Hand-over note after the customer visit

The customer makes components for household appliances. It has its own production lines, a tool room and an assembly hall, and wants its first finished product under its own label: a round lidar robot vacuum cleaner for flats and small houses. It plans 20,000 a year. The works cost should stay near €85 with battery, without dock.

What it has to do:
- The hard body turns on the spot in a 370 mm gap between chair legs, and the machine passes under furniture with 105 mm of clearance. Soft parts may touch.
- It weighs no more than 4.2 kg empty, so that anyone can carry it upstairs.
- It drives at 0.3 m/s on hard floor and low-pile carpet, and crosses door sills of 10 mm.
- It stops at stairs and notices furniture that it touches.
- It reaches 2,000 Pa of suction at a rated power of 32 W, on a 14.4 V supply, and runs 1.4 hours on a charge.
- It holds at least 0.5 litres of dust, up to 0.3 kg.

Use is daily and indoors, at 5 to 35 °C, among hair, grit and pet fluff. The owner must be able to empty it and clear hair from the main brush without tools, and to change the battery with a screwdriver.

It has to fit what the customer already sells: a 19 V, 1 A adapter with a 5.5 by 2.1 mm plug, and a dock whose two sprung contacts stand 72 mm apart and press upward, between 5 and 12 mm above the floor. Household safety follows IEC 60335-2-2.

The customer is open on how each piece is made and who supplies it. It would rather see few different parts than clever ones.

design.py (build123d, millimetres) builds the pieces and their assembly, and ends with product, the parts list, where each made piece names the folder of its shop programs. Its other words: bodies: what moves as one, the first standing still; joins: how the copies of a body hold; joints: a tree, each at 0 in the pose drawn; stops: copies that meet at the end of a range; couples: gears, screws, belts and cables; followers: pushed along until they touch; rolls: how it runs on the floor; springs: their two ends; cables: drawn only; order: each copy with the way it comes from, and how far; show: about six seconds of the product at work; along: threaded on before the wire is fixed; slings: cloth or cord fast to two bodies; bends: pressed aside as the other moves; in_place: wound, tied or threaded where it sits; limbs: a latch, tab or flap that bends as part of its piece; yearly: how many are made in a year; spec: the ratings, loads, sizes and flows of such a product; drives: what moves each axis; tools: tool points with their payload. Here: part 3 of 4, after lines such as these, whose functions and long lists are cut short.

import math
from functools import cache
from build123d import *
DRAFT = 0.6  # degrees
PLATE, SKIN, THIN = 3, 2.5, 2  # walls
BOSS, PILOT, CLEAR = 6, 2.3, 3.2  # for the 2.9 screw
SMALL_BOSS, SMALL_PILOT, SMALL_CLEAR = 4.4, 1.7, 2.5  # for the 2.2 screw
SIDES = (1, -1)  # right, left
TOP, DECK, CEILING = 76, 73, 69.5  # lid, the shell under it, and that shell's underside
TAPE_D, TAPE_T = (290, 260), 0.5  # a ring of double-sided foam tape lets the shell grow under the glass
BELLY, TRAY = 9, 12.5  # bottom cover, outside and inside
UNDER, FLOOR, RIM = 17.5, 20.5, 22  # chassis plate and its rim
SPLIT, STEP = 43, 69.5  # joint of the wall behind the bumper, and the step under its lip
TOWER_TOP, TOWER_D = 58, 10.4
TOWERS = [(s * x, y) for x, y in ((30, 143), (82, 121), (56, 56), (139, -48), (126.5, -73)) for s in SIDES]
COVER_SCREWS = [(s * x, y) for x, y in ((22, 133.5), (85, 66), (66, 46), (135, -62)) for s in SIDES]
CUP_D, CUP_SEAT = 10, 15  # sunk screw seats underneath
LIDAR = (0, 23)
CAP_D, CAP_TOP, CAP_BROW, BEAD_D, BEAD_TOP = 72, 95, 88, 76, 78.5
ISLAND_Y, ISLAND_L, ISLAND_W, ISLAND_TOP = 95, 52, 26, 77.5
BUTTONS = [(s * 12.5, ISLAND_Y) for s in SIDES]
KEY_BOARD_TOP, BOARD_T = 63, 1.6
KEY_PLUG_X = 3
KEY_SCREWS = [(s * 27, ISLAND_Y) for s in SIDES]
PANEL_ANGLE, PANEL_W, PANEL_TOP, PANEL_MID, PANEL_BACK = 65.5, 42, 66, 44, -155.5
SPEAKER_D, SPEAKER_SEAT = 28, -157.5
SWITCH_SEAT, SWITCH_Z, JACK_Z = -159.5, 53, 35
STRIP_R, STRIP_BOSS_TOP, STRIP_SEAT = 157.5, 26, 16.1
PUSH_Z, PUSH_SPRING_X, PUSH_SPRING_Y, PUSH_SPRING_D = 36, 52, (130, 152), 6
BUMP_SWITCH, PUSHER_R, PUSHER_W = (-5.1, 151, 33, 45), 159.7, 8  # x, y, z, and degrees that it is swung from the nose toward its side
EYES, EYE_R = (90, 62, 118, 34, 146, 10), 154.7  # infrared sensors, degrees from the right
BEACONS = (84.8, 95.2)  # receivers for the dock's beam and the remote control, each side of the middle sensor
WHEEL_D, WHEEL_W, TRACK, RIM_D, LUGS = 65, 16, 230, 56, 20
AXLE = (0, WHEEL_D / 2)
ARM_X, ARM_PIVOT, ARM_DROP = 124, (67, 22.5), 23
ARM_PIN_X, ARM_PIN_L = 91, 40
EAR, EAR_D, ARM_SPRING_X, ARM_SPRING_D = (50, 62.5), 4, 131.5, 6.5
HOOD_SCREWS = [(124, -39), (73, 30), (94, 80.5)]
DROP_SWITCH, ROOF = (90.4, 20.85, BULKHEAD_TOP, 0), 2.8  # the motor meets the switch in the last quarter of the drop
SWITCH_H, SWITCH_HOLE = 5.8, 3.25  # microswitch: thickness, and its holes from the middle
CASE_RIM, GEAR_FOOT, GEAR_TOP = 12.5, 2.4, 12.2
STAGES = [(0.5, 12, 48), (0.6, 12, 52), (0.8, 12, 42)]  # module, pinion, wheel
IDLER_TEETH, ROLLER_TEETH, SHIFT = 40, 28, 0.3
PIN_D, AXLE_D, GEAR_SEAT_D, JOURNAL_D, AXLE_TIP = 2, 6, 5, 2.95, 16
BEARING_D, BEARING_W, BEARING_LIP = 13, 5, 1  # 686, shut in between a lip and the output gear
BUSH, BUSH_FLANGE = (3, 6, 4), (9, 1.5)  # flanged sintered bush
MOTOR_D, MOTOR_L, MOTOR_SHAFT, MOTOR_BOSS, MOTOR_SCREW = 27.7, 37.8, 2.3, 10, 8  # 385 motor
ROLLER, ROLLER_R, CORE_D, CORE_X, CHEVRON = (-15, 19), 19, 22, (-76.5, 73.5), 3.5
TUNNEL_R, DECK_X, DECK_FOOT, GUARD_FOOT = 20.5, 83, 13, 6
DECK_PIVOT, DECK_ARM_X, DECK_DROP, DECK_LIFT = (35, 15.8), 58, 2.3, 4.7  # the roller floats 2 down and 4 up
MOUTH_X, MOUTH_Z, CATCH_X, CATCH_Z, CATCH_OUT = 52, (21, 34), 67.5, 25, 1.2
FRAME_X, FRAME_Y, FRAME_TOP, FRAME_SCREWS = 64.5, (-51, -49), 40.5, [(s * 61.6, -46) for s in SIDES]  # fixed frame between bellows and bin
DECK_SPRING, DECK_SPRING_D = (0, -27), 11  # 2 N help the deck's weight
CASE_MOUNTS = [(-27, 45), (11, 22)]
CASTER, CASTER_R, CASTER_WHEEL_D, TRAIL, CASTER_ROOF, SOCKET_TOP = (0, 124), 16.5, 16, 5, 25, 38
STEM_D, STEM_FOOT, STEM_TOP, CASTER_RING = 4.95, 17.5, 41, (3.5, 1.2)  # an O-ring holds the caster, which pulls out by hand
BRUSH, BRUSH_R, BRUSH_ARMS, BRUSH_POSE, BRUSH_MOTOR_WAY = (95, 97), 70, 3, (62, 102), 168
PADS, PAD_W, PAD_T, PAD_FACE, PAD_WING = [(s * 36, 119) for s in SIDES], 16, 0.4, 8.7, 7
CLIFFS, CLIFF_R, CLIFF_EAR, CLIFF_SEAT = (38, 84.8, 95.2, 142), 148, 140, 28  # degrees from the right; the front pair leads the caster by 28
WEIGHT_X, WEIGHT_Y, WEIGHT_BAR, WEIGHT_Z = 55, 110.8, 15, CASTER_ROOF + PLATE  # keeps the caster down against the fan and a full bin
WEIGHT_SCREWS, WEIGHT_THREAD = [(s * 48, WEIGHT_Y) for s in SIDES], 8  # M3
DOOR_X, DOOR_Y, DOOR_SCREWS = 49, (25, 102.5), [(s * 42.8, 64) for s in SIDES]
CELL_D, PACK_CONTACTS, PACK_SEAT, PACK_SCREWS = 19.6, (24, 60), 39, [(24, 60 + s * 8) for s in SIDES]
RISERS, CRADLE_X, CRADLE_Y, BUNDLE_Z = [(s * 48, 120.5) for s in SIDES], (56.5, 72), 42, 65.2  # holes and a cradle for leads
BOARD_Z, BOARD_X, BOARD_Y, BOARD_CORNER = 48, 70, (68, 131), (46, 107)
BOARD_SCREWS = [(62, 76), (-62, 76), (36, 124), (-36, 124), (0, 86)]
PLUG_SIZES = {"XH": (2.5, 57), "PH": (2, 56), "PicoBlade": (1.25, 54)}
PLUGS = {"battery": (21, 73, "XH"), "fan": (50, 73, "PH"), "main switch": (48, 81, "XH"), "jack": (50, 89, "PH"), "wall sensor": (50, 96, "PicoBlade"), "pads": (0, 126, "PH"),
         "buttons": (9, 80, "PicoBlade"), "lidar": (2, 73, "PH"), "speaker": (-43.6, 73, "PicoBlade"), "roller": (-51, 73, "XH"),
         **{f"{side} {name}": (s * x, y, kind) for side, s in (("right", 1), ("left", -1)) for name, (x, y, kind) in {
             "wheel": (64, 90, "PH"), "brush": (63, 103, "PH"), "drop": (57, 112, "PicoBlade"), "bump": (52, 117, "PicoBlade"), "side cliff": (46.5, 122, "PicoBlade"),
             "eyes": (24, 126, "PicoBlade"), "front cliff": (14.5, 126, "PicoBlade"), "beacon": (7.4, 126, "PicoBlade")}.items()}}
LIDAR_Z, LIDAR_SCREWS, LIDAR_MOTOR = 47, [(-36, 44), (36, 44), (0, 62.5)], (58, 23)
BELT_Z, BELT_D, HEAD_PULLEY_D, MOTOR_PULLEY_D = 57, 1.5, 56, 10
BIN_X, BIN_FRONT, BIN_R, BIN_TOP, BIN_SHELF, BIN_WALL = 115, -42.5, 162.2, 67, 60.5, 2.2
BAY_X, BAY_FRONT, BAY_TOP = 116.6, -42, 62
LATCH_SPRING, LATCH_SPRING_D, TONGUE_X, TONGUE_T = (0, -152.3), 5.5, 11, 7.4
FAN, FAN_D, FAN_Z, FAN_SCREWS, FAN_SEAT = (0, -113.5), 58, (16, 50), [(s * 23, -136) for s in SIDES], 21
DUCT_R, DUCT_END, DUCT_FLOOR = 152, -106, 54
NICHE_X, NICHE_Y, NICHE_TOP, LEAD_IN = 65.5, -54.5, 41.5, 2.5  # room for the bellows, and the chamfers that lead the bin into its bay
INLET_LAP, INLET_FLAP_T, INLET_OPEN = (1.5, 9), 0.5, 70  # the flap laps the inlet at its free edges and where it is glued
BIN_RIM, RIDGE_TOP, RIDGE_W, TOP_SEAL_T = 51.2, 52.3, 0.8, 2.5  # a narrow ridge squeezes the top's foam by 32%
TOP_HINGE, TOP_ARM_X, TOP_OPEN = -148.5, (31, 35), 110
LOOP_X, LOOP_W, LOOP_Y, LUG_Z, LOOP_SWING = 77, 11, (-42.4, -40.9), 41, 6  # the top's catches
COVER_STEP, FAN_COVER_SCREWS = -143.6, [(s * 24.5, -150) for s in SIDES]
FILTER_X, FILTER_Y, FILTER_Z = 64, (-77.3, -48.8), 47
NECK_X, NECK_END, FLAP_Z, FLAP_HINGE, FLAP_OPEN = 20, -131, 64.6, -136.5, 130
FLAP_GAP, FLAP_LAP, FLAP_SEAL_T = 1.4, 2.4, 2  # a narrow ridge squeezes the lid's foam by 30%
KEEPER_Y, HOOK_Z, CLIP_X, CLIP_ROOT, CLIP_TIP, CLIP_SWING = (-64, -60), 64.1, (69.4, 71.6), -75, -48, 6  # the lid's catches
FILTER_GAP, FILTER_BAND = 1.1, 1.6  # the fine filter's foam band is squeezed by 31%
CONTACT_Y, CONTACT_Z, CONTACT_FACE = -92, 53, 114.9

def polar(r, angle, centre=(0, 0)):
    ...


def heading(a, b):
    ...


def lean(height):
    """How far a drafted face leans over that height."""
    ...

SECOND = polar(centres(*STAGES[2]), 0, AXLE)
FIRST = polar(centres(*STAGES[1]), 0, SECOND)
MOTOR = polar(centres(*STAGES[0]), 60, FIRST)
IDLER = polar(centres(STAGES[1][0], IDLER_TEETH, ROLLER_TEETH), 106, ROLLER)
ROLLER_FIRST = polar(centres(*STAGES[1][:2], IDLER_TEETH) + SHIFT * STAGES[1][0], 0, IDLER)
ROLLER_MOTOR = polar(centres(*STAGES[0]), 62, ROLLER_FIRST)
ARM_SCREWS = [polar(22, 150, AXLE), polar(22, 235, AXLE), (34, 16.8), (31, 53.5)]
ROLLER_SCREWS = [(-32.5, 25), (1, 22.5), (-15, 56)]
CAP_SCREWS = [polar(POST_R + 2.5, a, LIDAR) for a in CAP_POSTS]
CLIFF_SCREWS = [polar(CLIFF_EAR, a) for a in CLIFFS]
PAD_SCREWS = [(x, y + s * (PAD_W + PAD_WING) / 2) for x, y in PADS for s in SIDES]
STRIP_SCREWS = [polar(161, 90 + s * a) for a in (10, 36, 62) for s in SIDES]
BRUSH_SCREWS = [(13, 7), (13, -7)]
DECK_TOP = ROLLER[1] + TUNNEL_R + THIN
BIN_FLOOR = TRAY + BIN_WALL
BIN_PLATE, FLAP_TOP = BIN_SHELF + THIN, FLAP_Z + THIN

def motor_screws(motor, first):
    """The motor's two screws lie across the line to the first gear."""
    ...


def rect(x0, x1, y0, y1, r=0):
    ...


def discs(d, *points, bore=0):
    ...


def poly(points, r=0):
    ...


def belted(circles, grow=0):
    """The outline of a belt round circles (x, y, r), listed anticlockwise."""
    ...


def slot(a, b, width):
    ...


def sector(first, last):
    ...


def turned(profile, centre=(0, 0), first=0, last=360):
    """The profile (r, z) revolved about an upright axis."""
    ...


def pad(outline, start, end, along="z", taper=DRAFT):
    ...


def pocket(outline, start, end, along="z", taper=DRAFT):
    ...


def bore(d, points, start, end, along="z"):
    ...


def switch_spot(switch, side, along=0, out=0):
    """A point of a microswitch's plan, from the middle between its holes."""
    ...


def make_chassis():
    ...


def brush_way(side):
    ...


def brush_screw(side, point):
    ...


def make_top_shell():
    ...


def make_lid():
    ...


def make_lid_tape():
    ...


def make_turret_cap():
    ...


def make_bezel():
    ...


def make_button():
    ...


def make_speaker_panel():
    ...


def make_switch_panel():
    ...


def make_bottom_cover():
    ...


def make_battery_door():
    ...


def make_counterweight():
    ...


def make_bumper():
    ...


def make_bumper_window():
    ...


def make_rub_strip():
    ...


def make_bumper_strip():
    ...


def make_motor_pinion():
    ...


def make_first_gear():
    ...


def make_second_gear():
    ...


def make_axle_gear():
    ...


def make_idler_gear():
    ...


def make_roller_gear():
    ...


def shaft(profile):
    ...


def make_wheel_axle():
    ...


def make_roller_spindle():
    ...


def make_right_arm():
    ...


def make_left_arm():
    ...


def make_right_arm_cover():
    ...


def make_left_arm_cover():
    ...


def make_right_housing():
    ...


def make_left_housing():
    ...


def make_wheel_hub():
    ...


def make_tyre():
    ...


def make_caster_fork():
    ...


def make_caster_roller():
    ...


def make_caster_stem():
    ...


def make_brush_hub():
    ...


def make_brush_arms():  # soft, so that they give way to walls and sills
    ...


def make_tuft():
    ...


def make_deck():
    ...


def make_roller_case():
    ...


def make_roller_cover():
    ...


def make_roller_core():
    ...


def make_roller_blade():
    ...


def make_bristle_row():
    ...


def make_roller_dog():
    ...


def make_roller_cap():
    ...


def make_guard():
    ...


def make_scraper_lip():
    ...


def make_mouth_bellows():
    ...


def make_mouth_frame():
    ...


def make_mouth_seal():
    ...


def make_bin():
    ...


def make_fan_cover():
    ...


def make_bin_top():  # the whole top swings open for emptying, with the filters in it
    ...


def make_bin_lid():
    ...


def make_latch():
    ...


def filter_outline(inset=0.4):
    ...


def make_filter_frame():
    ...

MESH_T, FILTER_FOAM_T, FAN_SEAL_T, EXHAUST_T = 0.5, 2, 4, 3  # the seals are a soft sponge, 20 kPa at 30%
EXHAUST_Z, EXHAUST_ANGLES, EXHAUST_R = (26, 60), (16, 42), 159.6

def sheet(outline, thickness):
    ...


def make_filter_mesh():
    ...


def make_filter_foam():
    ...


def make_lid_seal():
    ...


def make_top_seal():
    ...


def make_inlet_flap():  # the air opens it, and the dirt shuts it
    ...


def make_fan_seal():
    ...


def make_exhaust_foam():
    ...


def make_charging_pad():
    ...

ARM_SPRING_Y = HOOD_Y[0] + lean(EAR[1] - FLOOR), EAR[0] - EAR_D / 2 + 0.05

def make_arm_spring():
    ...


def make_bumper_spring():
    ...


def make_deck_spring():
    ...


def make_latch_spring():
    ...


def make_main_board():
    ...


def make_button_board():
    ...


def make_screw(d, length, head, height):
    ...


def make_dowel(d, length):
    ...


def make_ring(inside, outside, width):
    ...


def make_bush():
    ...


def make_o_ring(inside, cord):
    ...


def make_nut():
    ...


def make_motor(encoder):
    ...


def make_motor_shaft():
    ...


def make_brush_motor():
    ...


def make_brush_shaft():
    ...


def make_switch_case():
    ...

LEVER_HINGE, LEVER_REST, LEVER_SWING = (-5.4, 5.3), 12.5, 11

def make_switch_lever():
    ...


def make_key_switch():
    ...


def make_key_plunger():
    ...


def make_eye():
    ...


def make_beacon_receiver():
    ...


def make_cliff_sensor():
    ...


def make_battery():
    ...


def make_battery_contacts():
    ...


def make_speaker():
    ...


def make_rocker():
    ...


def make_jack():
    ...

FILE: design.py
def make_bin_contacts():
    """Its pads lie flush with the bin's side."""
    with BuildPart() as block:
        pad(rect(BIN_X - 6, CONTACT_FACE, CONTACT_Y - 5, CONTACT_Y + 5) + rect(BIN_X - 6, BIN_X - 2.5, CONTACT_Y - 6.5, CONTACT_Y + 6.5), CONTACT_Z, BIN_SHELF, taper=0)
    return block.part


def make_bay_contacts():
    """It straddles the bay's wall; the bin's side rides up its sloping leaves."""
    face, back = BAY_X - 0.5, BAY_X + 6.4
    with BuildPart() as block:
        pad(rect(face, back, CONTACT_Y - 5, CONTACT_Y + 5), CONTACT_Z, BAY_TOP, taper=0)
        pad([rect(a, b, CONTACT_Y - 6.5, CONTACT_Y + 6.5) for a, b in ((face, face + 0.7), (face + 3.1, back))], CONTACT_Z, BAY_TOP, taper=0)
        for z in (1.2, 3.5, 5.8):
            pad(poly([(face, CONTACT_Y - 5), (CONTACT_FACE, CONTACT_Y - 0.5), (CONTACT_FACE, CONTACT_Y + 0.5), (face, CONTACT_Y + 5)]), CONTACT_Z + z, CONTACT_Z + z + 1.2, taper=0)
    return block.part


def make_lidar_base():
    with BuildPart() as base:
        pad(belted([(*LIDAR, 35), (*LIDAR_MOTOR, 14)]), LIDAR_Z, LIDAR_Z + 7, taper=0)
        pad([slot(p, LIDAR, 8) for p in LIDAR_SCREWS], LIDAR_Z, LIDAR_Z + SKIN, taper=0)
        pad(discs(24.4, LIDAR_MOTOR), LIDAR_Z, LIDAR_Z - 12.3, taper=0)
        bore(CLEAR, LIDAR_SCREWS, LIDAR_Z, LIDAR_Z + SKIN)
        bore(7.5, LIDAR_SCREWS, LIDAR_Z + SKIN, LIDAR_Z + 7)
        bore(25.1, [LIDAR], LIDAR_Z + 7, LIDAR_Z + 2)
        bore(2.05, [LIDAR_MOTOR], LIDAR_Z + 7, LIDAR_Z)
    return base.part


def pulley_groove(d):
    r = d / 2 - BELT_D / 2
    return [(r + 1.8, BELT_Z - 2.2), (r + 1.8, BELT_Z - 1.5), (r, BELT_Z - 0.5), (r, BELT_Z + 0.5), (r + 1.8, BELT_Z + 1.5), (r + 1.8, BELT_Z + 2.2)]


def make_lidar_head():
    with BuildPart() as head:
        add(shaft([(12.5, LIDAR_Z + 2.1), (12.5, BELT_Z - 2.2), *pulley_groove(HEAD_PULLEY_D), (31, BELT_Z + 4), (31, CAP_TOP - 5), (30, CAP_TOP - 4)]))
        for x, d in ((-12, 6), (11, 8)):  # laser and camera
            bore(d, [(x, 83.3)], 35, 22, "y")
    return head.part


def make_lidar_pulley():
    return shaft([(1, LIDAR_Z + 0.1), (1, BELT_Z - 2.2), *pulley_groove(MOTOR_PULLEY_D)])


def make_lidar_belt():
    with BuildPart() as belt:
        loop = [(*LIDAR, HEAD_PULLEY_D / 2), (*LIDAR_MOTOR, MOTOR_PULLEY_D / 2)]
        pad(belted(loop, BELT_D / 2) - belted(loop, -BELT_D / 2), BELT_Z - BELT_D / 2, BELT_Z + BELT_D / 2, taper=0)
        fillet(belt.edges().group_by(Axis.Z)[0] + belt.edges().group_by(Axis.Z)[-1], BELT_D * 0.47)
    return belt.part


def make_fan_case():
    low, high = FAN_Z
    with BuildPart() as case:
        add(turned([(0, low), (18, low), (18, high - 16), (FAN_D / 2, high - 16), (FAN_D / 2, high), (12, high), (12, high - 1.5), (FAN_D / 2 - 1.5, high - 1.5), (FAN_D / 2 - 1.5, high - 14), (0, high - 14)], FAN))
        pad([slot(p, FAN, 6) for p in FAN_SCREWS], FAN_SEAT, FAN_SEAT + THIN, taper=0)
        bore(SMALL_CLEAR, FAN_SCREWS, FAN_SEAT, FAN_SEAT + THIN)
        bore(3.05, [FAN], high - 14, low + 4)
        pocket([Pos(*FAN) * (sector(a, a + 48) & discs(FAN_D + 2, bore=FAN_D - 6)) for a in range(6, 360, 60)], high - 13, high - 2.5, taper=0)
    return case.part


def make_impeller():
    low, high = FAN_Z
    with BuildPart() as impeller:
        add(shaft([(1.5, low + 4.1), (1.5, high - 13.3), (25, high - 13.3), (25, high - 12.3), (6, high - 12.3), (2.5, high - 7)]))
        pad([Rot(0, 0, a) * poly([(10, 0), (17, 8), (17.5, 17.5), (16.6, 17.5), (16, 8.4), (9.4, 0.8)]) for a in range(0, 360, 40)], high - 12.3, high - 3.2, taper=0)
        pad(discs(50, bore=24), high - 3.2, high - 2.2, taper=0)
    return impeller.part


def make_fine_filter():
    with BuildPart() as pleated:
        pad(filter_outline(FILTER_GAP + 0.1), 0, 8, taper=0)
        for z, start in ((8, -60), (0, -58)):
            pocket([poly([(x - 1.5, z), (x + 1.5, z), (x, abs(z - 7))]) for x in range(start, 61, 4)], FILTER_Y[0] + 3, FILTER_Y[1] - 3, "y", 0)
        pad([rect(s * (FILTER_X - 2.2), s * (FILTER_X - 1.6), FILTER_Y[0] + 7, FILTER_Y[1] - 7) for s in SIDES], 8, 12.2, taper=0)  # pull tabs
    return pleated.part


def make_filter_band():
    return sheet(filter_outline(FILTER_GAP + 0.1 - FILTER_BAND) - filter_outline(FILTER_GAP + 0.1), 3.8)


# Places

def across(side, x, y, z, turn=0):
    """A place on that side whose z points outward; turn is counted from the front toward the top."""
    return Location(Plane((side * x, y, z), x_dir=(0, 1, 0), z_dir=(side, 0, 0))) * Rot(0, 0, side * turn)


def facing(x, y, z, way):
    return Location(Plane((x, y, z), x_dir=(1, 0, 0), z_dir=way))


def meshing(phase, count, other, at, to):
    """Where a tooth of the next gear stands."""
    line = heading(at, to)
    return line + 180 + 180 / other - (phase - line) * count / other


UP, DOWN, FORE, AFT, RIGHT, LEFT = (0, 0, 1), (0, 0, -1), (0, 1, 0), (0, -1, 0), (1, 0, 0), (-1, 0, 0)
SECOND_TURN = meshing(0, STAGES[2][2], STAGES[2][1], AXLE, SECOND)
FIRST_TURN = meshing(SECOND_TURN, STAGES[1][2], STAGES[1][1], SECOND, FIRST)
PINION_TURN = meshing(FIRST_TURN, STAGES[0][2], STAGES[0][1], FIRST, MOTOR)
IDLER_TURN = meshing(0, ROLLER_TEETH, IDLER_TEETH, ROLLER, IDLER)

ROLLER_FIRST_TURN = meshing(IDLER_TURN, IDLER_TEETH, STAGES[1][1], IDLER, ROLLER_FIRST)
ROLLER_PINION_TURN = meshing(ROLLER_FIRST_TURN, STAGES[0][2], STAGES[0][1], ROLLER_FIRST, ROLLER_MOTOR)
# side, motor face, output, first gear, second gear and motor of the two wheel drives and the roller drive
DRIVES = [(s, ARM_X, AXLE, FIRST, SECOND, MOTOR) for s in SIDES] + [(-1, DECK_X, ROLLER, ROLLER_FIRST, IDLER, ROLLER_MOTOR)]
PANELS = [Rot(0, 0, s * PANEL_ANGLE) for s in SIDES]
BRUSHES = [Pos(s * BRUSH[0], BRUSH[1]) * Rot(0, 0, turn) for s, turn in zip(SIDES, BRUSH_POSE)]
SWITCHES = [Pos(*switch_spot(switch, s), switch[2] + (s < 0) * SWITCH_H) * Rot(0, 0, -s * switch[3]) * Rot(0, 90 - 90 * s, 0) for switch in (DROP_SWITCH, BUMP_SWITCH) for s in SIDES]
LEVERS = [place * Pos(*LEVER_HINGE) * Rot(0, 0, LEVER_REST) for place in SWITCHES]
SCREWS = {"right housing": [facing(x, y, UNDER, DOWN) for x, y in HOOD_SCREWS],
          "left housing": [facing(-x, y, UNDER, DOWN) for x, y in HOOD_SCREWS],
          "board": [Pos(x, y, BOARD_Z + BOARD_T) for x, y in BOARD_SCREWS],
          "lidar": [Pos(x, y, LIDAR_Z + SKIN) for x, y in LIDAR_SCREWS],
          "shell": [facing(x, y, TOWER_TOP - SKIN, DOWN) for x, y in TOWERS],
          "cover": [facing(x, y, CUP_SEAT, DOWN) for x, y in COVER_SCREWS],
          "door": [facing(x, y, CUP_SEAT, DOWN) for x, y in DOOR_SCREWS],
          "fan cover": [Pos(x, y, BIN_PLATE) for x, y in FAN_COVER_SCREWS]}
SMALL_SCREWS = {"right arm": [across(1, ARM_X + CASE_RIM + THIN, *p) for p in ARM_SCREWS],
                "left arm": [across(-1, ARM_X + CASE_RIM + THIN, *p) for p in ARM_SCREWS],
                "roller cover": [across(-1, DECK_X + CASE_RIM + THIN, *p) for p in ROLLER_SCREWS],
                "roller case": [across(-1, DECK_X + THIN, *p) for p in CASE_MOUNTS],
                "cap": [facing(x, y, CEILING - THIN, DOWN) for x, y in CAP_SCREWS],
                "buttons": [facing(x, y, KEY_BOARD_TOP - BOARD_T, DOWN) for x, y in KEY_SCREWS],
                "strip": [facing(x, y, STRIP_SEAT, DOWN) for x, y in STRIP_SCREWS],
                "right brush": [facing(*BRUSH, 8, DOWN)],
                "left brush": [facing(-BRUSH[0], BRUSH[1], 8, DOWN)],
                "battery contacts": [Pos(x, y, PACK_SEAT + THIN) for x, y in PACK_SCREWS],
                "fan": [Pos(x, y, FAN_SEAT + THIN) for x, y in FAN_SCREWS],
                "cliff sensors": [Pos(x, y, CLIFF_SEAT + THIN) for x, y in CLIFF_SCREWS],
                "pads": [facing(x, y, UNDER - PAD_T, DOWN) for x, y in PAD_SCREWS],
                "mouth frame": [facing(x, y, BELLY + THIN, DOWN) for x, y in FRAME_SCREWS]}
SWITCH_SCREWS = [Pos(*switch_spot(switch, s, SWITCH_HOLE), switch[2] + SWITCH_H) for switch in (DROP_SWITCH, BUMP_SWITCH) for s in SIDES]
MOTOR_SCREWS = {name: [across(s, x + GEAR_FOOT, *p) for p in motor_screws(motor, first)] for name, (s, x, _, first, _, motor) in zip(("right motor", "left motor", "roller motor"), DRIVES)}
BRUSH_MOTOR_SCREWS = [facing(*brush_screw(s, p), UNDER, DOWN) for s in SIDES for p in BRUSH_SCREWS]


def copies(piece, places):
    return [place * piece for place in places]


if __name__ == "__main__":
    assembly = Compound(children=[
        Pos() * make_chassis(),  # Chassis-1
        Pos() * make_top_shell(),  # Top shell-1
        Pos(0, 0, DECK - TAPE_T) * make_lid_tape(),  # Lid tape-1
        Pos() * make_lid(),  # Glass lid-1
        Pos() * make_turret_cap(),  # Turret cap-1
        Pos() * make_bezel(),  # Button bezel-1
        *copies(make_button(), [Pos(*p) for p in BUTTONS]),  # Button
        Pos(0, 0, KEY_BOARD_TOP - BOARD_T) * make_button_board(),  # Button board-1
        *copies(make_key_switch(), [Pos(*p, KEY_BOARD_TOP) for p in BUTTONS]),  # Key switch
        *copies(make_key_plunger(), [Pos(*p, KEY_BOARD_TOP) for p in BUTTONS]),  # Key plunger
        PANELS[1] * make_speaker_panel(),  # Speaker panel-1
        PANELS[1] * facing(0, SPEAKER_SEAT, PANEL_MID, FORE) * make_speaker(),  # Speaker-1
        PANELS[0] * make_switch_panel(),  # Switch panel-1
        PANELS[0] * facing(0, SWITCH_SEAT, SWITCH_Z, AFT) * make_rocker(),  # Main switch-1
        PANELS[0] * facing(0, SWITCH_SEAT, JACK_Z, AFT) * make_jack(),  # Charging jack-1
        PANELS[0] * facing(0, SWITCH_SEAT + 1.8, JACK_Z, FORE) * make_nut(),  # Jack nut-1
        Pos() * make_bottom_cover(),  # Bottom cover-1
        Pos() * make_battery_door(),  # Battery door-1
        Pos() * make_battery(),  # Battery-1
        Pos() * make_battery_contacts(),  # Battery contacts-1
        *copies(make_charging_pad(), [Pos(*p, PAD_FACE) for p in PADS]),  # Charging pad
        *copies(make_cliff_sensor(), [Rot(0, 0, a) for a in CLIFFS]),  # Cliff sensor
        *copies(make_eye(), [Rot(0, 0, a) for a in EYES]),  # Obstacle sensor
        *copies(make_beacon_receiver(), [Rot(0, 0, a) for a in BEACONS]),  # Beacon receiver
        Pos(0, 0, WEIGHT_Z) * make_counterweight(),  # Counterweight-1
        Pos(0, 0, BOARD_Z) * make_main_board(),  # Main board-1
        Pos() * make_lidar_base(),  # Lidar base-1
        Pos(*LIDAR) * make_lidar_head(),  # Lidar head-1
        Pos(*LIDAR_MOTOR) * make_lidar_pulley(),  # Lidar pulley-1
        Pos() * make_lidar_belt(),  # Lidar belt-1
        Pos() * make_bumper(),  # Bumper-1
        Pos() * make_bumper_window(),  # Bumper window-1
        Pos() * make_rub_strip(),  # Rubber bead-1
        Pos() * make_bumper_strip(),  # Bumper strip-1
        *copies(make_bumper_spring(), [facing(s * PUSH_SPRING_X, PUSH_SPRING_Y[0], PUSH_Z, FORE) for s in SIDES]),  # Bumper spring
        *copies(make_switch_case(), SWITCHES),  # Microswitch
        *copies(make_switch_lever(), LEVERS),  # Switch lever
        Pos() * make_right_housing(),  # Right wheel housing-1
        Pos() * make_left_housing(),  # Left wheel housing-1
        Pos() * make_right_arm(),  # Right wheel arm-1
        Pos() * make_left_arm(),  # Left wheel arm-1
        Pos() * make_right_arm_cover(),  # Right arm cover-1
        Pos() * make_left_arm_cover(),  # Left arm cover-1
        *copies(make_dowel(4, ARM_PIN_L), [across(s, ARM_PIN_X, *ARM_PIVOT) for s in SIDES]),  # Arm pin
        *copies(make_arm_spring(), [facing(s * ARM_SPRING_X, ARM_SPRING_Y[0], EAR[1], FORE) for s in SIDES]),  # Arm spring
        *copies(make_motor(True), [across(s, ARM_X, *MOTOR, heading(FIRST, MOTOR) + 90) for s in SIDES]),  # Wheel motor
        across(-1, DECK_X, *ROLLER_MOTOR, heading(ROLLER_FIRST, ROLLER_MOTOR) + 90) * make_motor(False),  # Roller motor-1
        *copies(make_motor_shaft(), [across(s, ARM_X, *MOTOR) for s in SIDES]),  # Wheel motor shaft
        across(-1, DECK_X, *ROLLER_MOTOR) * make_motor_shaft(),  # Roller motor shaft-1
        *copies(make_motor_pinion(), [*(across(s, ARM_X, *MOTOR, PINION_TURN) for s in SIDES), across(-1, DECK_X, *ROLLER_MOTOR, ROLLER_PINION_TURN)]),  # Motor pinion
        *copies(make_first_gear(), [*(across(s, ARM_X, *FIRST, FIRST_TURN) for s in SIDES), across(-1, DECK_X, *ROLLER_FIRST, ROLLER_FIRST_TURN)]),  # First gear
        *copies(make_second_gear(), [across(s, ARM_X, *SECOND, SECOND_TURN) for s in SIDES]),  # Second gear
        *copies(make_axle_gear(), [across(s, ARM_X, *AXLE) for s in SIDES]),  # Axle gear
        *copies(make_dowel(PIN_D, 14), [across(s, x, *p) for s, x, _, first, second, _ in DRIVES for p in (first, second)]),  # Gear pin
        *copies(make_ring(8.6, BEARING_D, BEARING_W), [across(s, x + BEARING_LIP - BEARING_W, *out) for s, x, out, *_ in DRIVES]),  # Output bearing outer
        *copies(make_ring(AXLE_D, 8.2, BEARING_W), [across(s, x + BEARING_LIP - BEARING_W, *out) for s, x, out, *_ in DRIVES]),  # Output bearing inner
        *copies(make_bush(), [across(s, x + CASE_RIM + BUSH_FLANGE[1], *out) * Rot(180, 0, 0) for s, x, out, *_ in DRIVES]),  # Bush
        *copies(make_wheel_axle(), [across(s, ARM_X, *AXLE) for s in SIDES]),  # Wheel axle
        *copies(make_wheel_hub(), [across(s, TRACK / 2, *AXLE) for s in SIDES]),  # Wheel hub
        *copies(make_tyre(), [across(s, TRACK / 2, *AXLE) for s in SIDES]),  # Tyre
        Pos(*CASTER) * make_caster_fork(),  # Caster fork-1
        Pos(*CASTER) * make_caster_stem(),  # Caster stem-1
        Pos(*CASTER, SOCKET_TOP + CASTER_RING[1] / 2) * make_o_ring(*CASTER_RING),  # Caster ring-1
        across(1, 0, CASTER[1] - TRAIL, CASTER_WHEEL_D / 2) * make_caster_roller(),  # Caster roller-1
        across(1, -10, CASTER[1] - TRAIL, CASTER_WHEEL_D / 2) * make_dowel(PIN_D, 20),  # Caster pin-1
        *copies(make_brush_motor(), [Pos(s * BRUSH[0], BRUSH[1], FLOOR) * Rot(0, 0, brush_way(s)) for s in SIDES]),  # Brush motor
        *copies(make_brush_shaft(), [place * Pos(0, 0, FLOOR) for place in BRUSHES]),  # Brush shaft
        *copies(make_brush_hub(), BRUSHES),  # Brush hub
        *copies(make_brush_arms(), BRUSHES),  # Brush arms
        *copies(make_tuft(), [place * Rot(0, 0, k * 360 / BRUSH_ARMS) for place in BRUSHES for k in range(BRUSH_ARMS)]),  # Tuft
        Pos() * make_deck(),  # Roller deck-1
        *copies(make_dowel(3, 12), [across(s, DECK_ARM_X - 6, *DECK_PIVOT) for s in SIDES]),  # Deck pin
        Pos(*DECK_SPRING, DECK_TOP) * make_deck_spring(),  # Deck spring-1
        Pos() * make_roller_case(),  # Roller gear case-1
        Pos() * make_roller_cover(),  # Roller gear cover-1
        across(-1, DECK_X, *IDLER, IDLER_TURN) * make_idler_gear(),  # Idler gear-1
        across(-1, DECK_X, *ROLLER) * make_roller_gear(),  # Roller gear-1
        across(-1, DECK_X, *ROLLER) * make_roller_spindle(),  # Roller spindle-1
        Pos(0, *ROLLER) * make_roller_dog(),  # Roller dog-1
        Pos(0, *ROLLER) * make_roller_core(),  # Roller core-1
        *copies(make_roller_blade(), [Pos(0, *ROLLER) * Rot(a, 0, 0) for a in (0, 180)]),  # Roller blade
        *copies(make_bristle_row(), [Pos(0, *ROLLER) * Rot(a, 0, 0) for a in (90, 270)]),  # Bristle row
        across(1, CORE_X[1] - 5, *ROLLER) * make_ring(11, 16, 5),  # Roller bearing outer-1
        across(1, CORE_X[1] - 5, *ROLLER) * make_ring(8, 10.6, 5),  # Roller bearing inner-1
        Pos(0, *ROLLER) * make_roller_cap(),  # Roller cap-1
        Pos() * make_guard(),  # Roller guard-1
        Pos() * make_scraper_lip(),  # Scraper lip-1
        Pos() * make_mouth_bellows(),  # Mouth bellows-1
        Pos() * make_mouth_frame(),  # Mouth frame-1
        Pos() * make_mouth_seal(),  # Mouth seal-1
        Pos() * make_bin(),  # Bin-1
        Pos(0, NICHE_Y - BIN_WALL - lean(TRAY), 0) * Rot(90 - DRAFT, 0, 0) * make_inlet_flap(),  # Inlet flap-1
        Pos() * make_fan_cover(),  # Fan cover-1
        Pos() * make_bin_top(),  # Bin top-1
        Pos(0, 0, DUCT_FLOOR - TOP_SEAL_T) * make_top_seal(),  # Top seal-1
        Pos() * make_bin_lid(),  # Bin lid-1
        *copies(make_dowel(1.5, 10), [across(s, x, y, FLAP_Z) for x, y in ((NECK_X - 4.8, FLAP_HINGE), (TOP_ARM_X[1] - 6.8, TOP_HINGE)) for s in SIDES]),  # Lid pin
        Pos(0, 0, FLAP_Z - FLAP_SEAL_T) * make_lid_seal(),  # Lid seal-1
        Pos() * make_latch(),  # Latch-1
        Pos(*LATCH_SPRING, BIN_FLOOR) * make_latch_spring(),  # Latch spring-1
        Pos(0, 0, FILTER_Z) * make_filter_frame(),  # Filter frame-1
        Pos(0, 0, FILTER_Z + 2.5) * make_filter_mesh(),  # Filter mesh-1
        Pos(0, 0, FILTER_Z + 2.5 + MESH_T) * make_filter_foam(),  # Filter foam-1
        Pos(0, 0, FILTER_Z + 2.5 + MESH_T + FILTER_FOAM_T) * make_fine_filter(),  # Fine filter-1
        Pos(0, 0, FILTER_Z + 2.5 + MESH_T + FILTER_FOAM_T) * make_filter_band(),  # Filter band-1
        Pos() * make_fan_case(),  # Fan-1
        Pos(*FAN) * make_impeller(),  # Impeller-1
        Pos(*FAN, FAN_Z[1]) * make_fan_seal(),  # Fan seal-1
        *copies(make_exhaust_foam(), [Rot(0, 0, s * sum(EXHAUST_ANGLES) / 2) for s in SIDES]),  # Exhaust foam
        Pos() * make_bin_contacts(),  # Bin contacts-1
        Pos() * make_bay_contacts(),  # Bay contacts-1
        *copies(make_screw(2.9, 9.5, 5.5, 2.4), sum(SCREWS.values(), [])),  # Screw
        *copies(make_screw(2.2, 6.5, 4.2, 1.8), sum(SMALL_SCREWS.values(), [])),  # Small screw
        *copies(make_screw(2, 10, 3.8, 1.6), SWITCH_SCREWS),  # Switch screw
        *copies(make_screw(2.5, 5, 5, 2.1), sum(MOTOR_SCREWS.values(), [])),  # Motor screw
        *copies(make_screw(2.5, 6, 5, 2.1), BRUSH_MOTOR_SCREWS),  # Brush motor screw
        *copies(make_screw(3, 8, 5.6, 2.4), [facing(x, y, WEIGHT_Z - SKIN, DOWN) for x, y in WEIGHT_SCREWS]),  # Weight screw
    ])


# Product

def screws(group):
    for piece, groups in (("Screw", SCREWS), ("Small screw", SMALL_SCREWS), ("Motor screw", MOTOR_SCREWS)):
        if group in groups:
            before = sum(len(groups[name]) for name in list(groups)[:list(groups).index(group)])
            return [f"{piece}-{before + k + 1}" for k in range(len(groups[group]))]


def some(piece, *numbers):
    return [f"{piece}-{n}" for n in numbers]


def put(names, way, travel):
    return {"put": [names] if isinstance(names, str) else names, "from": way, "travel": travel}


def group(name, first, *steps):
    return {"group": name, "steps": [{"put": [first] if isinstance(first, str) else first}, *steps]}


def hinge(name, on, at, axis, **more):
    return {"name": name, "type": "hinge", "on": on, "moves": name, "at": at, "axis": axis, **more}


def slide(name, on, at, axis, travel, **more):
    return {"name": name, "type": "slide", "on": on, "moves": name, "at": at, "axis": axis, "range": [0, travel], **more}


def geared(follows, drive, follower, driver, teeth_of_follower, teeth_of_driver):
    return {"follows": follows, "drive": drive, "ratio": -teeth_of_driver / teeth_of_follower, "between": [follower, driver]}


def bought(name, finish, grams, material="ABS", **more):
    return {"bought": name, "finish": finish, "material": material, "grams": grams, **more}


def tapped(d, pitch, points, z0, z1):
    return [{"male": False, "d": d, "pitch": pitch, "from": [*p, z0], "to": [*p, z1]} for p in points]


def gearing_steps(n, out, inward, motor, last_gears, cover, motor_group, cover_group):
    """Motor, pins and gears go into a gear case, and the cover closes it."""
    return [put([f"{motor}-{(n - 1) % 2 + 1}", f"{motor} shaft-{(n - 1) % 2 + 1}"], inward, 45), put(screws(motor_group), out, 20), put(f"Motor pinion-{n}", out, 20),
            put(some("Gear pin", 2 * n - 1, 2 * n), out, 20), put(last_gears[0], out, 25), put(f"First gear-{n}", out, 20), put(last_gears[1], out, 20),
            group(f"cover {n}", cover, put(f"Bush-{n}", inward, 10)), put(f"@cover {n}", out, 15), put(screws(cover_group), out, 15)]


def wheel_module(n, side, s):
    out, inward, title = (s, 0, 0), (-s, 0, 0), side.title()
    return [group(f"{side} arm", f"{title} wheel arm-1", put([f"Output bearing outer-{n}", f"Output bearing inner-{n}"], out, 25), put(f"Wheel axle-{n}", inward, 35),
                  *gearing_steps(n, out, inward, "Wheel motor", (f"Axle gear-{n}", f"Second gear-{n}"), f"{title} arm cover-1", f"{side} motor", f"{side} arm"),
                  group(f"{side} wheel", f"Wheel hub-{n}", {"put": [f"Tyre-{n}"], "in_place": "poured"}),  # the tyre is injected round the hub
                  put(f"@{side} wheel", inward, 30), put(f"Arm pin-{n}", inward, 45)),
            group(f"{side} module", f"{title} wheel housing-1", put(f"@{side} arm", DOWN, 60), put(f"Arm spring-{n}", UP, 15)),
            put(f"@{side} module", UP, 80), put(screws(f"{side} housing"), DOWN, 15)]


BLACK, GLOSS, GREY, SMOKE, ORANGE, WHITE = "#1b1b1d plastic", "#0b0b0c plastic", "#303033 plastic", "#3c3c41 plastic", "#ff6a10 plastic", "#ece9df plastic"
POM = "acetal (POM)"
MADE = {"Chassis": ("PC-ABS", BLACK), "Top shell": ("PC-ABS", BLACK), "Bottom cover": ("PC-ABS", BLACK), "Battery door": ("PC-ABS", BLACK),
        "Turret cap": ("PC-ABS", GLOSS), "Button bezel": ("ABS", GREY), "Button": ("ABS", GREY), "Speaker panel": ("PC-ABS", BLACK), "Switch panel": ("PC-ABS", BLACK),
        "Bumper": ("PC-ABS", BLACK), "Bumper strip": ("PC-ABS", BLACK), "Bumper window": ("PC", GLOSS), "Rubber bead": ("rubber", "black rubber"),
        "Right wheel housing": ("PC-ABS", BLACK), "Left wheel housing": ("PC-ABS", BLACK), "Right wheel arm": ("PA6", GREY), "Left wheel arm": ("PA6", GREY),
        "Right arm cover": ("PC-ABS", GREY), "Left arm cover": ("PC-ABS", GREY), "Wheel hub": ("PA6", GREY), "Tyre": ("TPE", "black rubber"),
        "Motor pinion": (POM, WHITE), "First gear": ("PA6", WHITE), "Second gear": (POM, WHITE), "Axle gear": ("PA6", WHITE), "Idler gear": (POM, WHITE), "Roller gear": ("PA6", WHITE),
        "Wheel axle": ("free-cutting steel 11SMnPb30", "steel"), "Roller spindle": ("free-cutting steel 11SMnPb30", "steel"), "Caster stem": ("free-cutting steel 11SMnPb30", "steel"),
        "Caster fork": ("PA6", BLACK), "Caster roller": (POM, GREY), "Brush hub": ("ABS", BLACK), "Brush arms": ("TPE", "black rubber"), "Counterweight": ("mild steel S235", "zinc steel"),
        "Roller deck": ("PC-ABS", BLACK), "Roller gear case": ("PA6", GREY), "Roller gear cover": ("PC-ABS", GREY), "Roller dog": (POM, WHITE), "Roller core": ("ABS", GREY),
        "Roller blade": ("rubber NR", "#ff6a10 rubber"), "Roller cap": (POM, GREY), "Roller guard": ("ABS", GREY), "Scraper lip": ("rubber NR", "black rubber"),
        "Mouth bellows": ("rubber NR", "black rubber"), "Mouth frame": ("ABS", BLACK), "Mouth seal": ("rubber NR", "black rubber"),
        "Inlet flap": ("rubber NR", "black rubber"), "Fan cover": ("PC", SMOKE), "Top seal": ("foam", "dark grey foam"),
        "Bin": ("PC", SMOKE), "Bin top": ("PC", SMOKE), "Bin lid": ("PC", SMOKE), "Latch": ("ABS", ORANGE), "Filter frame": ("ABS", GREY), "Filter mesh": ("fabric", "white fabric"),
        "Filter foam": ("foam", "dark grey foam"), "Lid seal": ("foam", "dark grey foam"), "Fan seal": ("foam", "dark grey foam"), "Exhaust foam": ("foam", "black foam"), "Lid tape": ("foam", "black foam"),
        "Charging pad": ("brass C260", "nickel"), "Arm spring": ("spring steel", "steel"), "Bumper spring": ("spring steel", "steel"), "Deck spring": ("spring steel", "steel"), "Latch spring": ("spring steel", "steel"),
        "Main board": ("FR4", "green"), "Button board": ("FR4", "green")}
WHEEL_MOTOR, ROLLER_MOTOR_NAME = "small brushed DC motor 385, 12 V, 9500 rpm, with knurled shaft and Hall encoder", "small brushed DC motor 385, 12 V, 9500 rpm, with knurled shaft and suppressor"
BRUSH_UNIT, LIDAR_UNIT = "side brush gear motor 12 V 1.5 W, 50:1, 150 rpm", "lidar sensor, 360 degrees, 5 V 2 W, with belt-drive motor"
FAN_UNIT, MICROSWITCH, KEY = "brushless fan motor 14.4 V 18 W, 22000 rpm, with impeller and driver", "lever microswitch, 12.8 x 5.8, 3 A", "tactile switch 6 x 6 x 5, 1.6 N"
FINE_FILTER = "pleated HEPA filter 126 x 26 x 8, with pull tabs and a foam band"
MOTOR_THREADS = tapped(2.5, 0.45, [(s * MOTOR_SCREW, 0) for s in SIDES], 0, -3.5)
BOUGHT = {"Glass lid": bought("toughened glass disc 295 x 3, printed black, with etched rings", "#2c2c2f paint", 463, "glass"),
          "Battery": bought("lithium-ion battery pack 4S 18650, 14.4 V 3200 mAh, with protection board, thermistor, contact pads and key slot", "#1e6fd0 plastic", 210),
          "Wheel motor": bought(WHEEL_MOTOR, "zinc steel", 80, "steel", threads=MOTOR_THREADS), "Wheel motor shaft": bought(WHEEL_MOTOR, "steel", 0.5, "steel"),
          "Roller motor": bought(ROLLER_MOTOR_NAME, "zinc steel", 75, "steel", threads=MOTOR_THREADS), "Roller motor shaft": bought(ROLLER_MOTOR_NAME, "steel", 0.5, "steel"),
          "Brush motor": bought(BRUSH_UNIT, GREY, 44, threads=tapped(2.5, 0.45, BRUSH_SCREWS, 0, 4)), "Brush shaft": bought(BRUSH_UNIT, WHITE, 1, POM),
          "Lidar base": bought(LIDAR_UNIT, GREY, 105), "Lidar head": bought(LIDAR_UNIT, GLOSS, 75), "Lidar pulley": bought(LIDAR_UNIT, WHITE, 1, POM),
          "Lidar belt": bought("round drive belt 1.5 mm, endless, 215 long", "black rubber", 0.5, "polyurethane", flexible=True),
          "Fan": bought(FAN_UNIT, WHITE, 150, "PBT-GF30"), "Impeller": bought(FAN_UNIT, GREY, 25, "PBT-GF30"),
          "Microswitch": bought(MICROSWITCH, BLACK, 0.5, "PBT-GF30"), "Switch lever": bought(MICROSWITCH, "stainless steel", 0.1, "stainless spring steel 301"),
          "Key switch": bought(KEY, BLACK, 0.25, "PA6"), "Key plunger": bought(KEY, GREY, 0.03, POM),
          "Obstacle sensor": bought("infrared proximity sensor module 3.3 V", "#17502c plastic", 2), "Cliff sensor": bought("infrared cliff sensor module 3.3 V", GLOSS, 2),
          "Beacon receiver": bought("infrared receiver module 38 kHz 3.3 V", "#17502c plastic", 1),
          "Speaker": bought("mylar loudspeaker, 28 across, 8 ohm 0.5 W", "zinc steel", 5.5, "steel"),
          "Bin contacts": bought("contact pad connector, 3 poles, 3 A", BLACK, 2, "PBT-GF30"), "Bay contacts": bought("spring contact connector, 3 poles, 3 A, stroke 3", BLACK, 2, "PBT-GF30"),
          "Battery contacts": bought("spring contact connector, 3 poles, 10 A, stroke 2", BLACK, 3, "PBT-GF30"),
          "Fine filter": bought(FINE_FILTER, "white paper", 9, "paper"), "Filter band": bought(FINE_FILTER, "black foam", 0.1, "foam"),
          "Tuft": bought("nylon bristle tuft", "#2a2a2a plastic", 0.5, "PA6", flexible=True), "Bristle row": bought("nylon bristle strip", BLACK, 2.5, "PA6", flexible=True),
          "Arm pin": bought("knurled steel pin 4 x 40", "steel", 3.9, "steel"),
          "Gear pin": bought("steel pin 2 x 14, knurled at one end", "steel", 0.34, "steel"), "Caster pin": bought("steel pin 2 x 20, knurled at one end", "steel", 0.49, "steel"),
          "Deck pin": bought("knurled steel pin 3 x 12", "steel", 0.66, "steel"), "Lid pin": bought("knurled steel pin 1.5 x 10", "steel", 0.14, "steel"),
          "Bush": bought("flanged sintered bush 3 x 6 x 4, flange 9 x 1.5", "bronze", 0.91, "sintered bronze"),
          **{name: {"bought": standard} for name, standard in {
              "Main switch": "SWITCH rocker", "Charging jack": "JACK 5.5x2.1", "Jack nut": "ISO4035 M8x1", "Caster ring": "ORING 3.5x1.2",
              "Output bearing outer": "BEARING 686", "Output bearing inner": "BEARING 686", "Roller bearing outer": "BEARING 688", "Roller bearing inner": "BEARING 688",
              "Screw": "TAPPING 2.9x9.5", "Small screw": "TAPPING 2.2x6.5", "Switch screw": "TAPPING 2x10",
              "Motor screw": "ISO7045 M2.5x5", "Brush motor screw": "ISO7045 M2.5x6", "Weight screw": "ISO7045 M3x8"}.items()}}  # the metric screws carry a locking patch
HANDS = [(1, "right", 1), (2, "left", -1)]  # copy, name, side
SWITCH_NAMES = ["right drop switch", "left drop switch", "right bump switch", "left bump switch"]
BIN_PULL = 125


def wire(d, colour, corners, body="frame", end=None):
    """A wire along straight runs, bent at each corner to a little over three diameters. Its far end may ride on another body."""
    points = [Vector(p) for p in corners]
    ways = [(b - a).normalized() for a, b in zip(points, points[1:])]
    through = [(points[0], ways[0])]
    for corner, before, after in zip(points[1:], ways, ways[1:]):
        reach = 3.2 * d * math.tan(math.radians(before.get_angle(after) / 2))
        through += [(corner - before * reach, before), (corner + after * reach, after)]
    bodies = [body] * len(through) + [end or body]
    return {"d": d, "finish": f"{colour} plastic", "through": [[name, [round(v, 2) for v in p], [round(v, 3) for v in way]] for name, (p, way) in zip(bodies, [*through, (points[-1], ways[-1])])]}


def cable(cores, d, corners, pins=(), tags=(), **more):
    """Wires side by side along the same corners. They spread to the pins at the start and to the tags at the end."""
    points = [Vector(p) for p in corners]
    ways = [(b - a).normalized() for a, b in zip(points, points[1:])]
    lines = []
    for k in range(cores):
        off = Plane((0, 0, 0), z_dir=ways[0]).from_local_coords(polar(d / 2 / math.sin(math.pi / cores), 360 * k / cores))
        line = [points[0] + off]
        for corner, before, after in zip(points[1:], ways, ways[1:]):
            mitre = (before + after).normalized()
            line.append(corner + off - before * (off.dot(mitre) / before.dot(mitre)))
            off -= mitre * (2 * off.dot(mitre))
        lines.append([*line, points[-1] + off])
    for at, row in ((-1, tags), (0, pins)):
        if row:
            lines.sort(key=lambda line: line[at].dot(Vector(row[-1]) - Vector(row[0])))
            for line, point in zip(lines, row):
                line[at] = Vector(point)
    return [wire(d, colour, line, **more) for colour, line in zip(("red", "black", "white", "yellow", "blue", "green", "orange"), lines)]


def plugged(name, cores, d, height, *corners, tags=(), side=1, **more):
    """A cable that rises from its plug on the main board to that height."""
    x, y, kind = PLUGS[name]
    pitch, top = PLUG_SIZES[kind]
    pins = [(*polar((k - (cores - 1) / 2) * pitch, 90 * ("wheel" in name), (x, y)), top) for k in range(cores)]
    return cable(cores, d, [(x, y, top), (x, y, height), *on_side(side, corners)], pins, on_side(side, tags), **more)


def on_side(side, points):
    return [(side * x, y, z) for x, y, z in points]


def rearward(lane, z):
    """The way past the lidar, and out behind the right wheel housing at that height; lane 0 is the innermost."""
    near, far = 61 + 3.3 * lane, 85 + 3.5 * lane
    return [(near, 63 + 3 * lane, BUNDLE_Z), (near, 14 + 2 * lane, BUNDLE_Z), (far, -4 + 2 * lane, BUNDLE_Z - 3 * lane), (far, CHANNEL_Y, z)]


def eye_link(first, last):
    """From the top of one infrared sensor along the wall to the next."""
    start, end, r = first + math.copysign(1.5, last - first), last - math.copysign(1.5, last - first), EYE_R - 0.95
    return cable(3, FINE, [(*polar(r, start), SPLIT + 2), *((*polar(r, start + (end - start) * k / 5), SPLIT + 8) for k in range(6)), (*polar(r, end), SPLIT + 2)])


CHANNEL_Y = -38.4
LIGHT, FINE = 1.2, 0.9  # wires of 24 and 28 AWG; the battery and the main switch have three to each pole
LOOP_Z = 58  # the buttons' lead lies in a loop of 180, so that it is plugged in with the top shell beside the chassis
# Rails: battery, 14.4 V, 8.4 A with all drives at their limits, 10 A fuse, through the main switch to all drives;
# charge, 19 V 0.7 A, from the pads or the jack through a MAX1873, which holds 0.8 A and 16.8 V by itself, with a flat pack and with the main switch off too;
# 5 V 3 A from a TPS5430 (lidar, amplifier), which the processor switches off before the pack is flat, and the dock or the main switch on again;
# 3.3 V 0.8 A from an AMS1117 (processor, mapping and Wi-Fi module, gyroscope, sensors, encoders).
# Wheel motors, limited to 2 A: a DRV8871 each, with the encoder's two timer inputs, by the six-core "wheel" cables. Roller motor, limited to 2 A: a DRV8870, by "roller".
# Side brush motors: a MOSFET and a freewheel diode each, by "brush". Shunts let the processor stop a jammed roller or brush (0.4 A).
# Fan, 1.3 A: its own driver, fed and given its speed by "fan", the bay contacts and the bin's lead. A pull-down keeps it off while the processor is.
# Lidar and its motor, 0.4 A: 5 V, a serial line to the mapping module and a speed output, by "lidar".
# Obstacle, wall and cliff sensors: analogue inputs, by "eyes", "wall sensor", "front cliff" and "side cliff". The dock's beam and the remote control: timer inputs, by "beacon".
# Drop and bump switches and the buttons: inputs with pull-ups, by "drop", "bump" and "buttons". Speaker: a PAM8302, by "speaker". The main switch cuts all drives.
CABLES = [
    *plugged("battery", 7, LIGHT, BUNDLE_Z, (*PACK_CONTACTS, BUNDLE_Z), (*PACK_CONTACTS, PACK_SEAT + 4)),
    *plugged("fan", 3, LIGHT, BUNDLE_Z, *rearward(0, 57), (128, CHANNEL_Y, 57), (131.5, -62, 63), (131.5, -79, 63), (123, -90, 58)),

    *plugged("main switch", 6, LIGHT, BUNDLE_Z, *rearward(1, 53), (123.5, CHANNEL_Y, 53), (123.5, -55, SWITCH_Z), (129.7, -59.1, SWITCH_Z),
             tags=[(x, y, SWITCH_Z + k * 1.3) for x, y in ((131.1, -55.9), (128.2, -62.3)) for k in (-1, 0, 1)]),
    *plugged("jack", 2, LIGHT, BUNDLE_Z, *rearward(2, 46), (125, CHANNEL_Y, 45), (125, -57, JACK_Z), (133.3, -60.8, JACK_Z), tags=[(133.3, -60.8, JACK_Z + s * 2) for s in SIDES]),
    *plugged("wall sensor", 3, FINE, BUNDLE_Z, *rearward(3, 41), (148, CHANNEL_Y, 41), (148, 0, 41), (152.8, 19.9, 41)),
    *plugged("buttons", 4, FINE, LOOP_Z, (9, 93, LOOP_Z), (-40, 93, LOOP_Z), (-40, 85.5, LOOP_Z), (-2, 85.5, LOOP_Z), (-2, 78, LOOP_Z), (-24, 78, LOOP_Z),
             (-24, 69, KEY_BOARD_TOP + 1.7), (KEY_PLUG_X, 69, KEY_BOARD_TOP + 1.7), (KEY_PLUG_X, ISLAND_Y - 14.5, KEY_BOARD_TOP + 1.7)),
    *plugged("lidar", 4, FINE, 60.5, (-9.5, 63, 60.5), (-9.5, 63, LIDAR_Z + 3.5), (-9.5, 56.7, LIDAR_Z + 3.5)),
    *plugged("speaker", 2, FINE, BUNDLE_Z, (-41.5, 40, BUNDLE_Z), (-41.5, -15, BUNDLE_Z), (-48, CHANNEL_Y, 60), (-126, CHANNEL_Y, 50), (-126, -57.4, PANEL_MID), (-138.8, -63.2, PANEL_MID),
             tags=[(-138.8, -63.2, PANEL_MID + s * 3) for s in SIDES]),
    *plugged("roller", 2, LIGHT, 64, (-46, 52, 64), (-46, 38, 43), (-41.3, 24, 46), (-41.3, 10, 50), tags=[(-41.3, 10.2, 47.6), (-41.3, -5.8, 56.1)], end="deck"),
    *[core for _, side, s in HANDS for core in (
        *plugged(f"{side} wheel", 6, LIGHT, BUNDLE_Z, (83.6, 88, BUNDLE_Z), (83.6, 70, 58), (83.6, 70, 37), (83.6, 57.6, 37), side=s, end=f"{side} arm"),
        *plugged(f"{side} brush", 2, LIGHT, 63, (77.4, 100.7, 63), (77.4, 100.7, FLOOR + 24), tags=[(77.9, 103.2, FLOOR + 24), (76.9, 98.3, FLOOR + 24)], side=s),
        *plugged(f"{side} drop", 2, FINE, 60, (71, 108, 60), (73.6, 92, 60), (73.6, 20.8, 60), (79.5, 20.8, 52), (79.5, 15, 37), (84, 14.5, 37),
                 tags=[(*switch_spot(DROP_SWITCH, 1, along, -5), 37) for along in (-5.1, 0)], side=s),
        *plugged(f"{side} bump", 2, FINE, 60, (66, 115, 60), (90, 104, 46), (94, 101, 36), (*switch_spot(BUMP_SWITCH, 1, -2.5, -5), 36),
                 tags=[(*switch_spot(BUMP_SWITCH, 1, along, -5), 36) for along in (-5.1, 0)], side=s),
        *plugged(f"{side} side cliff", 3, FINE, 60, (64, 121, 60), (80, 111, 60), (*polar(CLIFF_R, CLIFFS[0]), 46), (*polar(CLIFF_R, CLIFFS[0]), CLIFF_SEAT + THIN), side=s),
        *plugged(f"{side} eyes", 4 + (s > 0), FINE, 60, (40, 129, 60), (62, 127, 58), (67, 126.5, 42), (*polar(EYE_R - 1.6, EYES[1]), 42), side=s),
        *plugged(f"{side} front cliff", 3, FINE, 60, (*polar(CLIFF_R, CLIFFS[1] - 1.6), 60), (*polar(CLIFF_R, CLIFFS[1] - 1.6), CLIFF_SEAT + THIN), side=s),
        *plugged(f"{side} beacon", 3, FINE, 60, (11, 144, 60), (12, 144, 39.5), (*polar(EYE_R - 1.6, BEACONS[0]), 39.5), side=s),
        wire(LIGHT, "red" if s > 0 else "black", on_side(s, [(1, 126, 56), (1, 126, 62), (1, 137, 62), (1, 137, 45), (46, 129, 45), (*RISERS[0], 45), (*RISERS[0], 13.6),
                                                             (38, RISERS[0][1], 13.6), (38, RISERS[0][1], PAD_FACE + PAD_T)])))],
    *eye_link(62, 90), *eye_link(62, 34), *eye_link(118, 146),
    *cable(3, LIGHT, [(14.6, -124, 29), (32, -136, 29), (37, -150.5, 23), *((*polar(155, a), 23) for a in (292, 301, 310)), (110.6, -109, 26), (110.6, CONTACT_Y, 40), (110.6, CONTACT_Y, CONTACT_Z)], body="bin")]

product = {
    "name": "Lidar robot vacuum cleaner",
    "yearly": 20000,
    "pieces": {**{name: {"folder": name.lower().replace(" ", "_"), "material": material, "finish": finish} for name, (material, finish) in MADE.items()}, **BOUGHT},
    "bodies": {
        "frame": ["Chassis-1"],
        **{name: parts for n, side, _ in HANDS for name, parts in {
            f"{side} arm": [f"{side.title()} wheel arm-1", f"{side.title()} arm cover-1", f"Arm pin-{n}", f"Wheel motor-{n}", f"Output bearing outer-{n}", f"Bush-{n}",
                            *some("Gear pin", 2 * n - 1, 2 * n), *screws(f"{side} motor"), *screws(f"{side} arm")],
            f"{side} wheel": [f"Wheel hub-{n}", f"Tyre-{n}", f"Wheel axle-{n}", f"Axle gear-{n}", f"Output bearing inner-{n}"],
            f"{side} second gear": [f"Second gear-{n}"],
            f"{side} first gear": [f"First gear-{n}"],
            f"{side} rotor": [f"Wheel motor shaft-{n}", f"Motor pinion-{n}"],
            f"{side} brush": [f"Brush hub-{n}", f"Brush arms-{n}", f"Brush shaft-{n}", *some("Tuft", 3 * n - 2, 3 * n - 1, 3 * n), *screws(f"{side} brush")],
            f"{side} button": [f"Button-{n}", f"Key plunger-{n}"]}.items()},  # a button only rests on its plunger
        **{name: [f"Switch lever-{k + 1}"] for k, name in enumerate(SWITCH_NAMES)},
        "caster": ["Caster fork-1", "Caster stem-1", "Caster ring-1", "Caster pin-1"],
        "caster roller": ["Caster roller-1"],
        "deck": ["Roller deck-1", *some("Deck pin", 1, 2), "Roller gear case-1", "Roller gear cover-1", "Roller motor-1", "Output bearing outer-3", "Bush-3", *some("Gear pin", 5, 6),
                 "Roller cap-1", "Roller bearing inner-1", "Roller guard-1", "Scraper lip-1", *screws("roller motor"), *screws("roller cover"), *screws("roller case")],
        "roller": ["Roller core-1", *some("Roller blade", 1, 2), *some("Bristle row", 1, 2), "Roller bearing outer-1", "Roller dog-1", "Roller spindle-1", "Roller gear-1", "Output bearing inner-3"],
        "idler": ["Idler gear-1"],
        "roller first gear": ["First gear-3"],
        "roller rotor": ["Roller motor shaft-1", "Motor pinion-3"],
        "lidar": ["Lidar head-1"],
        "lidar rotor": ["Lidar pulley-1"],
        "bumper": ["Bumper-1", "Bumper window-1", "Rubber bead-1", "Bumper strip-1", *screws("strip")],
        "bin": ["Bin-1", "Inlet flap-1", "Fan cover-1", *some("Lid pin", 3, 4), "Latch spring-1", "Fan-1", "Fan seal-1", *some("Exhaust foam", 1, 2), "Bin contacts-1", *screws("fan"), *screws("fan cover")],
        "bin top": ["Bin top-1", "Top seal-1", *some("Lid pin", 1, 2), "Filter frame-1", "Filter mesh-1", "Filter foam-1", "Fine filter-1", "Filter band-1"],
        "fan": ["Impeller-1"],
        "latch": ["Latch-1"],
        "bin lid": ["Bin lid-1", "Lid seal-1"]},
    "joins": [
        ["Lid tape-1", "Top shell-1", "glue"], ["Glass lid-1", "Lid tape-1", "glue"], ["Button bezel-1", "Top shell-1", "glue"], ["Speaker-1", "Speaker panel-1", "glue"], ["Main switch-1", "Switch panel-1", "snap"],
        ["Bumper window-1", "Bumper-1", "glue"], ["Rubber bead-1", "Bumper-1", "glue"],
        *[join for n, side, _ in HANDS for join in (
            [f"Arm pin-{n}", f"{side.title()} wheel arm-1", "press"], [f"Wheel axle-{n}", f"Wheel hub-{n}", "press"], [f"Wheel axle-{n}", f"Axle gear-{n}", "press"],
            [f"Tyre-{n}", f"Wheel hub-{n}", "overmould"], [f"Wheel motor shaft-{n}", f"Motor pinion-{n}", "press"], [f"Key switch-{n}", "Button board-1", "solder"],
            [f"Deck pin-{n}", "Roller deck-1", "press"], [f"Brush arms-{n}", f"Brush hub-{n}", "overmould"], [f"Lid pin-{n + 2}", "Fan cover-1", "press"],
            [f"Lid pin-{n}", "Bin top-1", "press"], [f"Exhaust foam-{n}", "Bin-1", "glue"], [f"Roller blade-{n}", "Roller core-1", "glue"], [f"Bristle row-{n}", "Roller core-1", "glue"],
            *([f"Brush arms-{n}", f"Tuft-{3 * n - k}", "overmould"] for k in range(BRUSH_ARMS)))],
        *[join for n, case, cover in ((1, "Right wheel arm-1", "Right arm cover-1"), (2, "Left wheel arm-1", "Left arm cover-1"), (3, "Roller gear case-1", "Roller gear cover-1")) for join in (
            [f"Output bearing outer-{n}", case, "press"], [f"Gear pin-{2 * n - 1}", case, "press"], [f"Gear pin-{2 * n}", case, "press"], [f"Bush-{n}", cover, "press"])],
        ["Caster stem-1", "Caster fork-1", "press"], ["Caster pin-1", "Caster fork-1", "press"],
        ["Roller motor shaft-1", "Motor pinion-3", "press"], ["Roller spindle-1", "Roller gear-1", "press"], ["Roller spindle-1", "Roller dog-1", "press"],
        ["Roller bearing outer-1", "Roller core-1", "press"], ["Roller bearing inner-1", "Roller cap-1", "press"], ["Roller guard-1", "Roller deck-1", "snap"],
        ["Scraper lip-1", "Roller guard-1", "glue"], ["Mouth bellows-1", "Roller deck-1", "glue"], ["Mouth bellows-1", "Mouth frame-1", "glue"], ["Mouth seal-1", "Mouth frame-1", "glue"],
        ["Filter mesh-1", "Filter frame-1", "glue"], ["Fan seal-1", "Fan-1", "glue"],
        ["Lid seal-1", "Bin lid-1", "glue"], ["Top seal-1", "Bin top-1", "glue"], ["Inlet flap-1", "Bin-1", "glue"]],
    "bends": [["Mouth seal-1", "Bin-1"]],
    "slings": [["Mouth bellows-1", "frame", "deck"]],
    "limbs": [
        *[limb for _, side, s in HANDS for limb in (
            {"name": f"{side} lid catch", "of": "Bin lid-1", "box": [[s * CLIP_X[1] - 4, CLIP_ROOT, BIN_SHELF], [s * CLIP_X[1] + 4, CLIP_TIP + 1, STEP]],
             "at": [s * sum(CLIP_X) / 2, CLIP_ROOT, FLAP_Z], "axis": [0, 0, s], "range": [0, CLIP_SWING]},
            {"name": f"{side} top catch", "of": "Bin top-1", "box": [[s * LOOP_X - LOOP_W, BIN_FRONT, LUG_Z - 6], [s * LOOP_X + LOOP_W, LOOP_Y[1] + 2, DUCT_FLOOR - 0.1]],
             "at": [s * LOOP_X, sum(LOOP_Y) / 2, DUCT_FLOOR], "axis": RIGHT, "range": [0, LOOP_SWING]})],
        {"name": "inlet flap", "of": "Inlet flap-1", "box": [[-FILTER_X, 0, -1], [FILTER_X, MOUTH_Z[1] + 1, 1]], "at": [0, NICHE_Y - BIN_WALL - INLET_FLAP_T, MOUTH_Z[1] + 1], "axis": LEFT, "range": [0, INLET_OPEN]}],
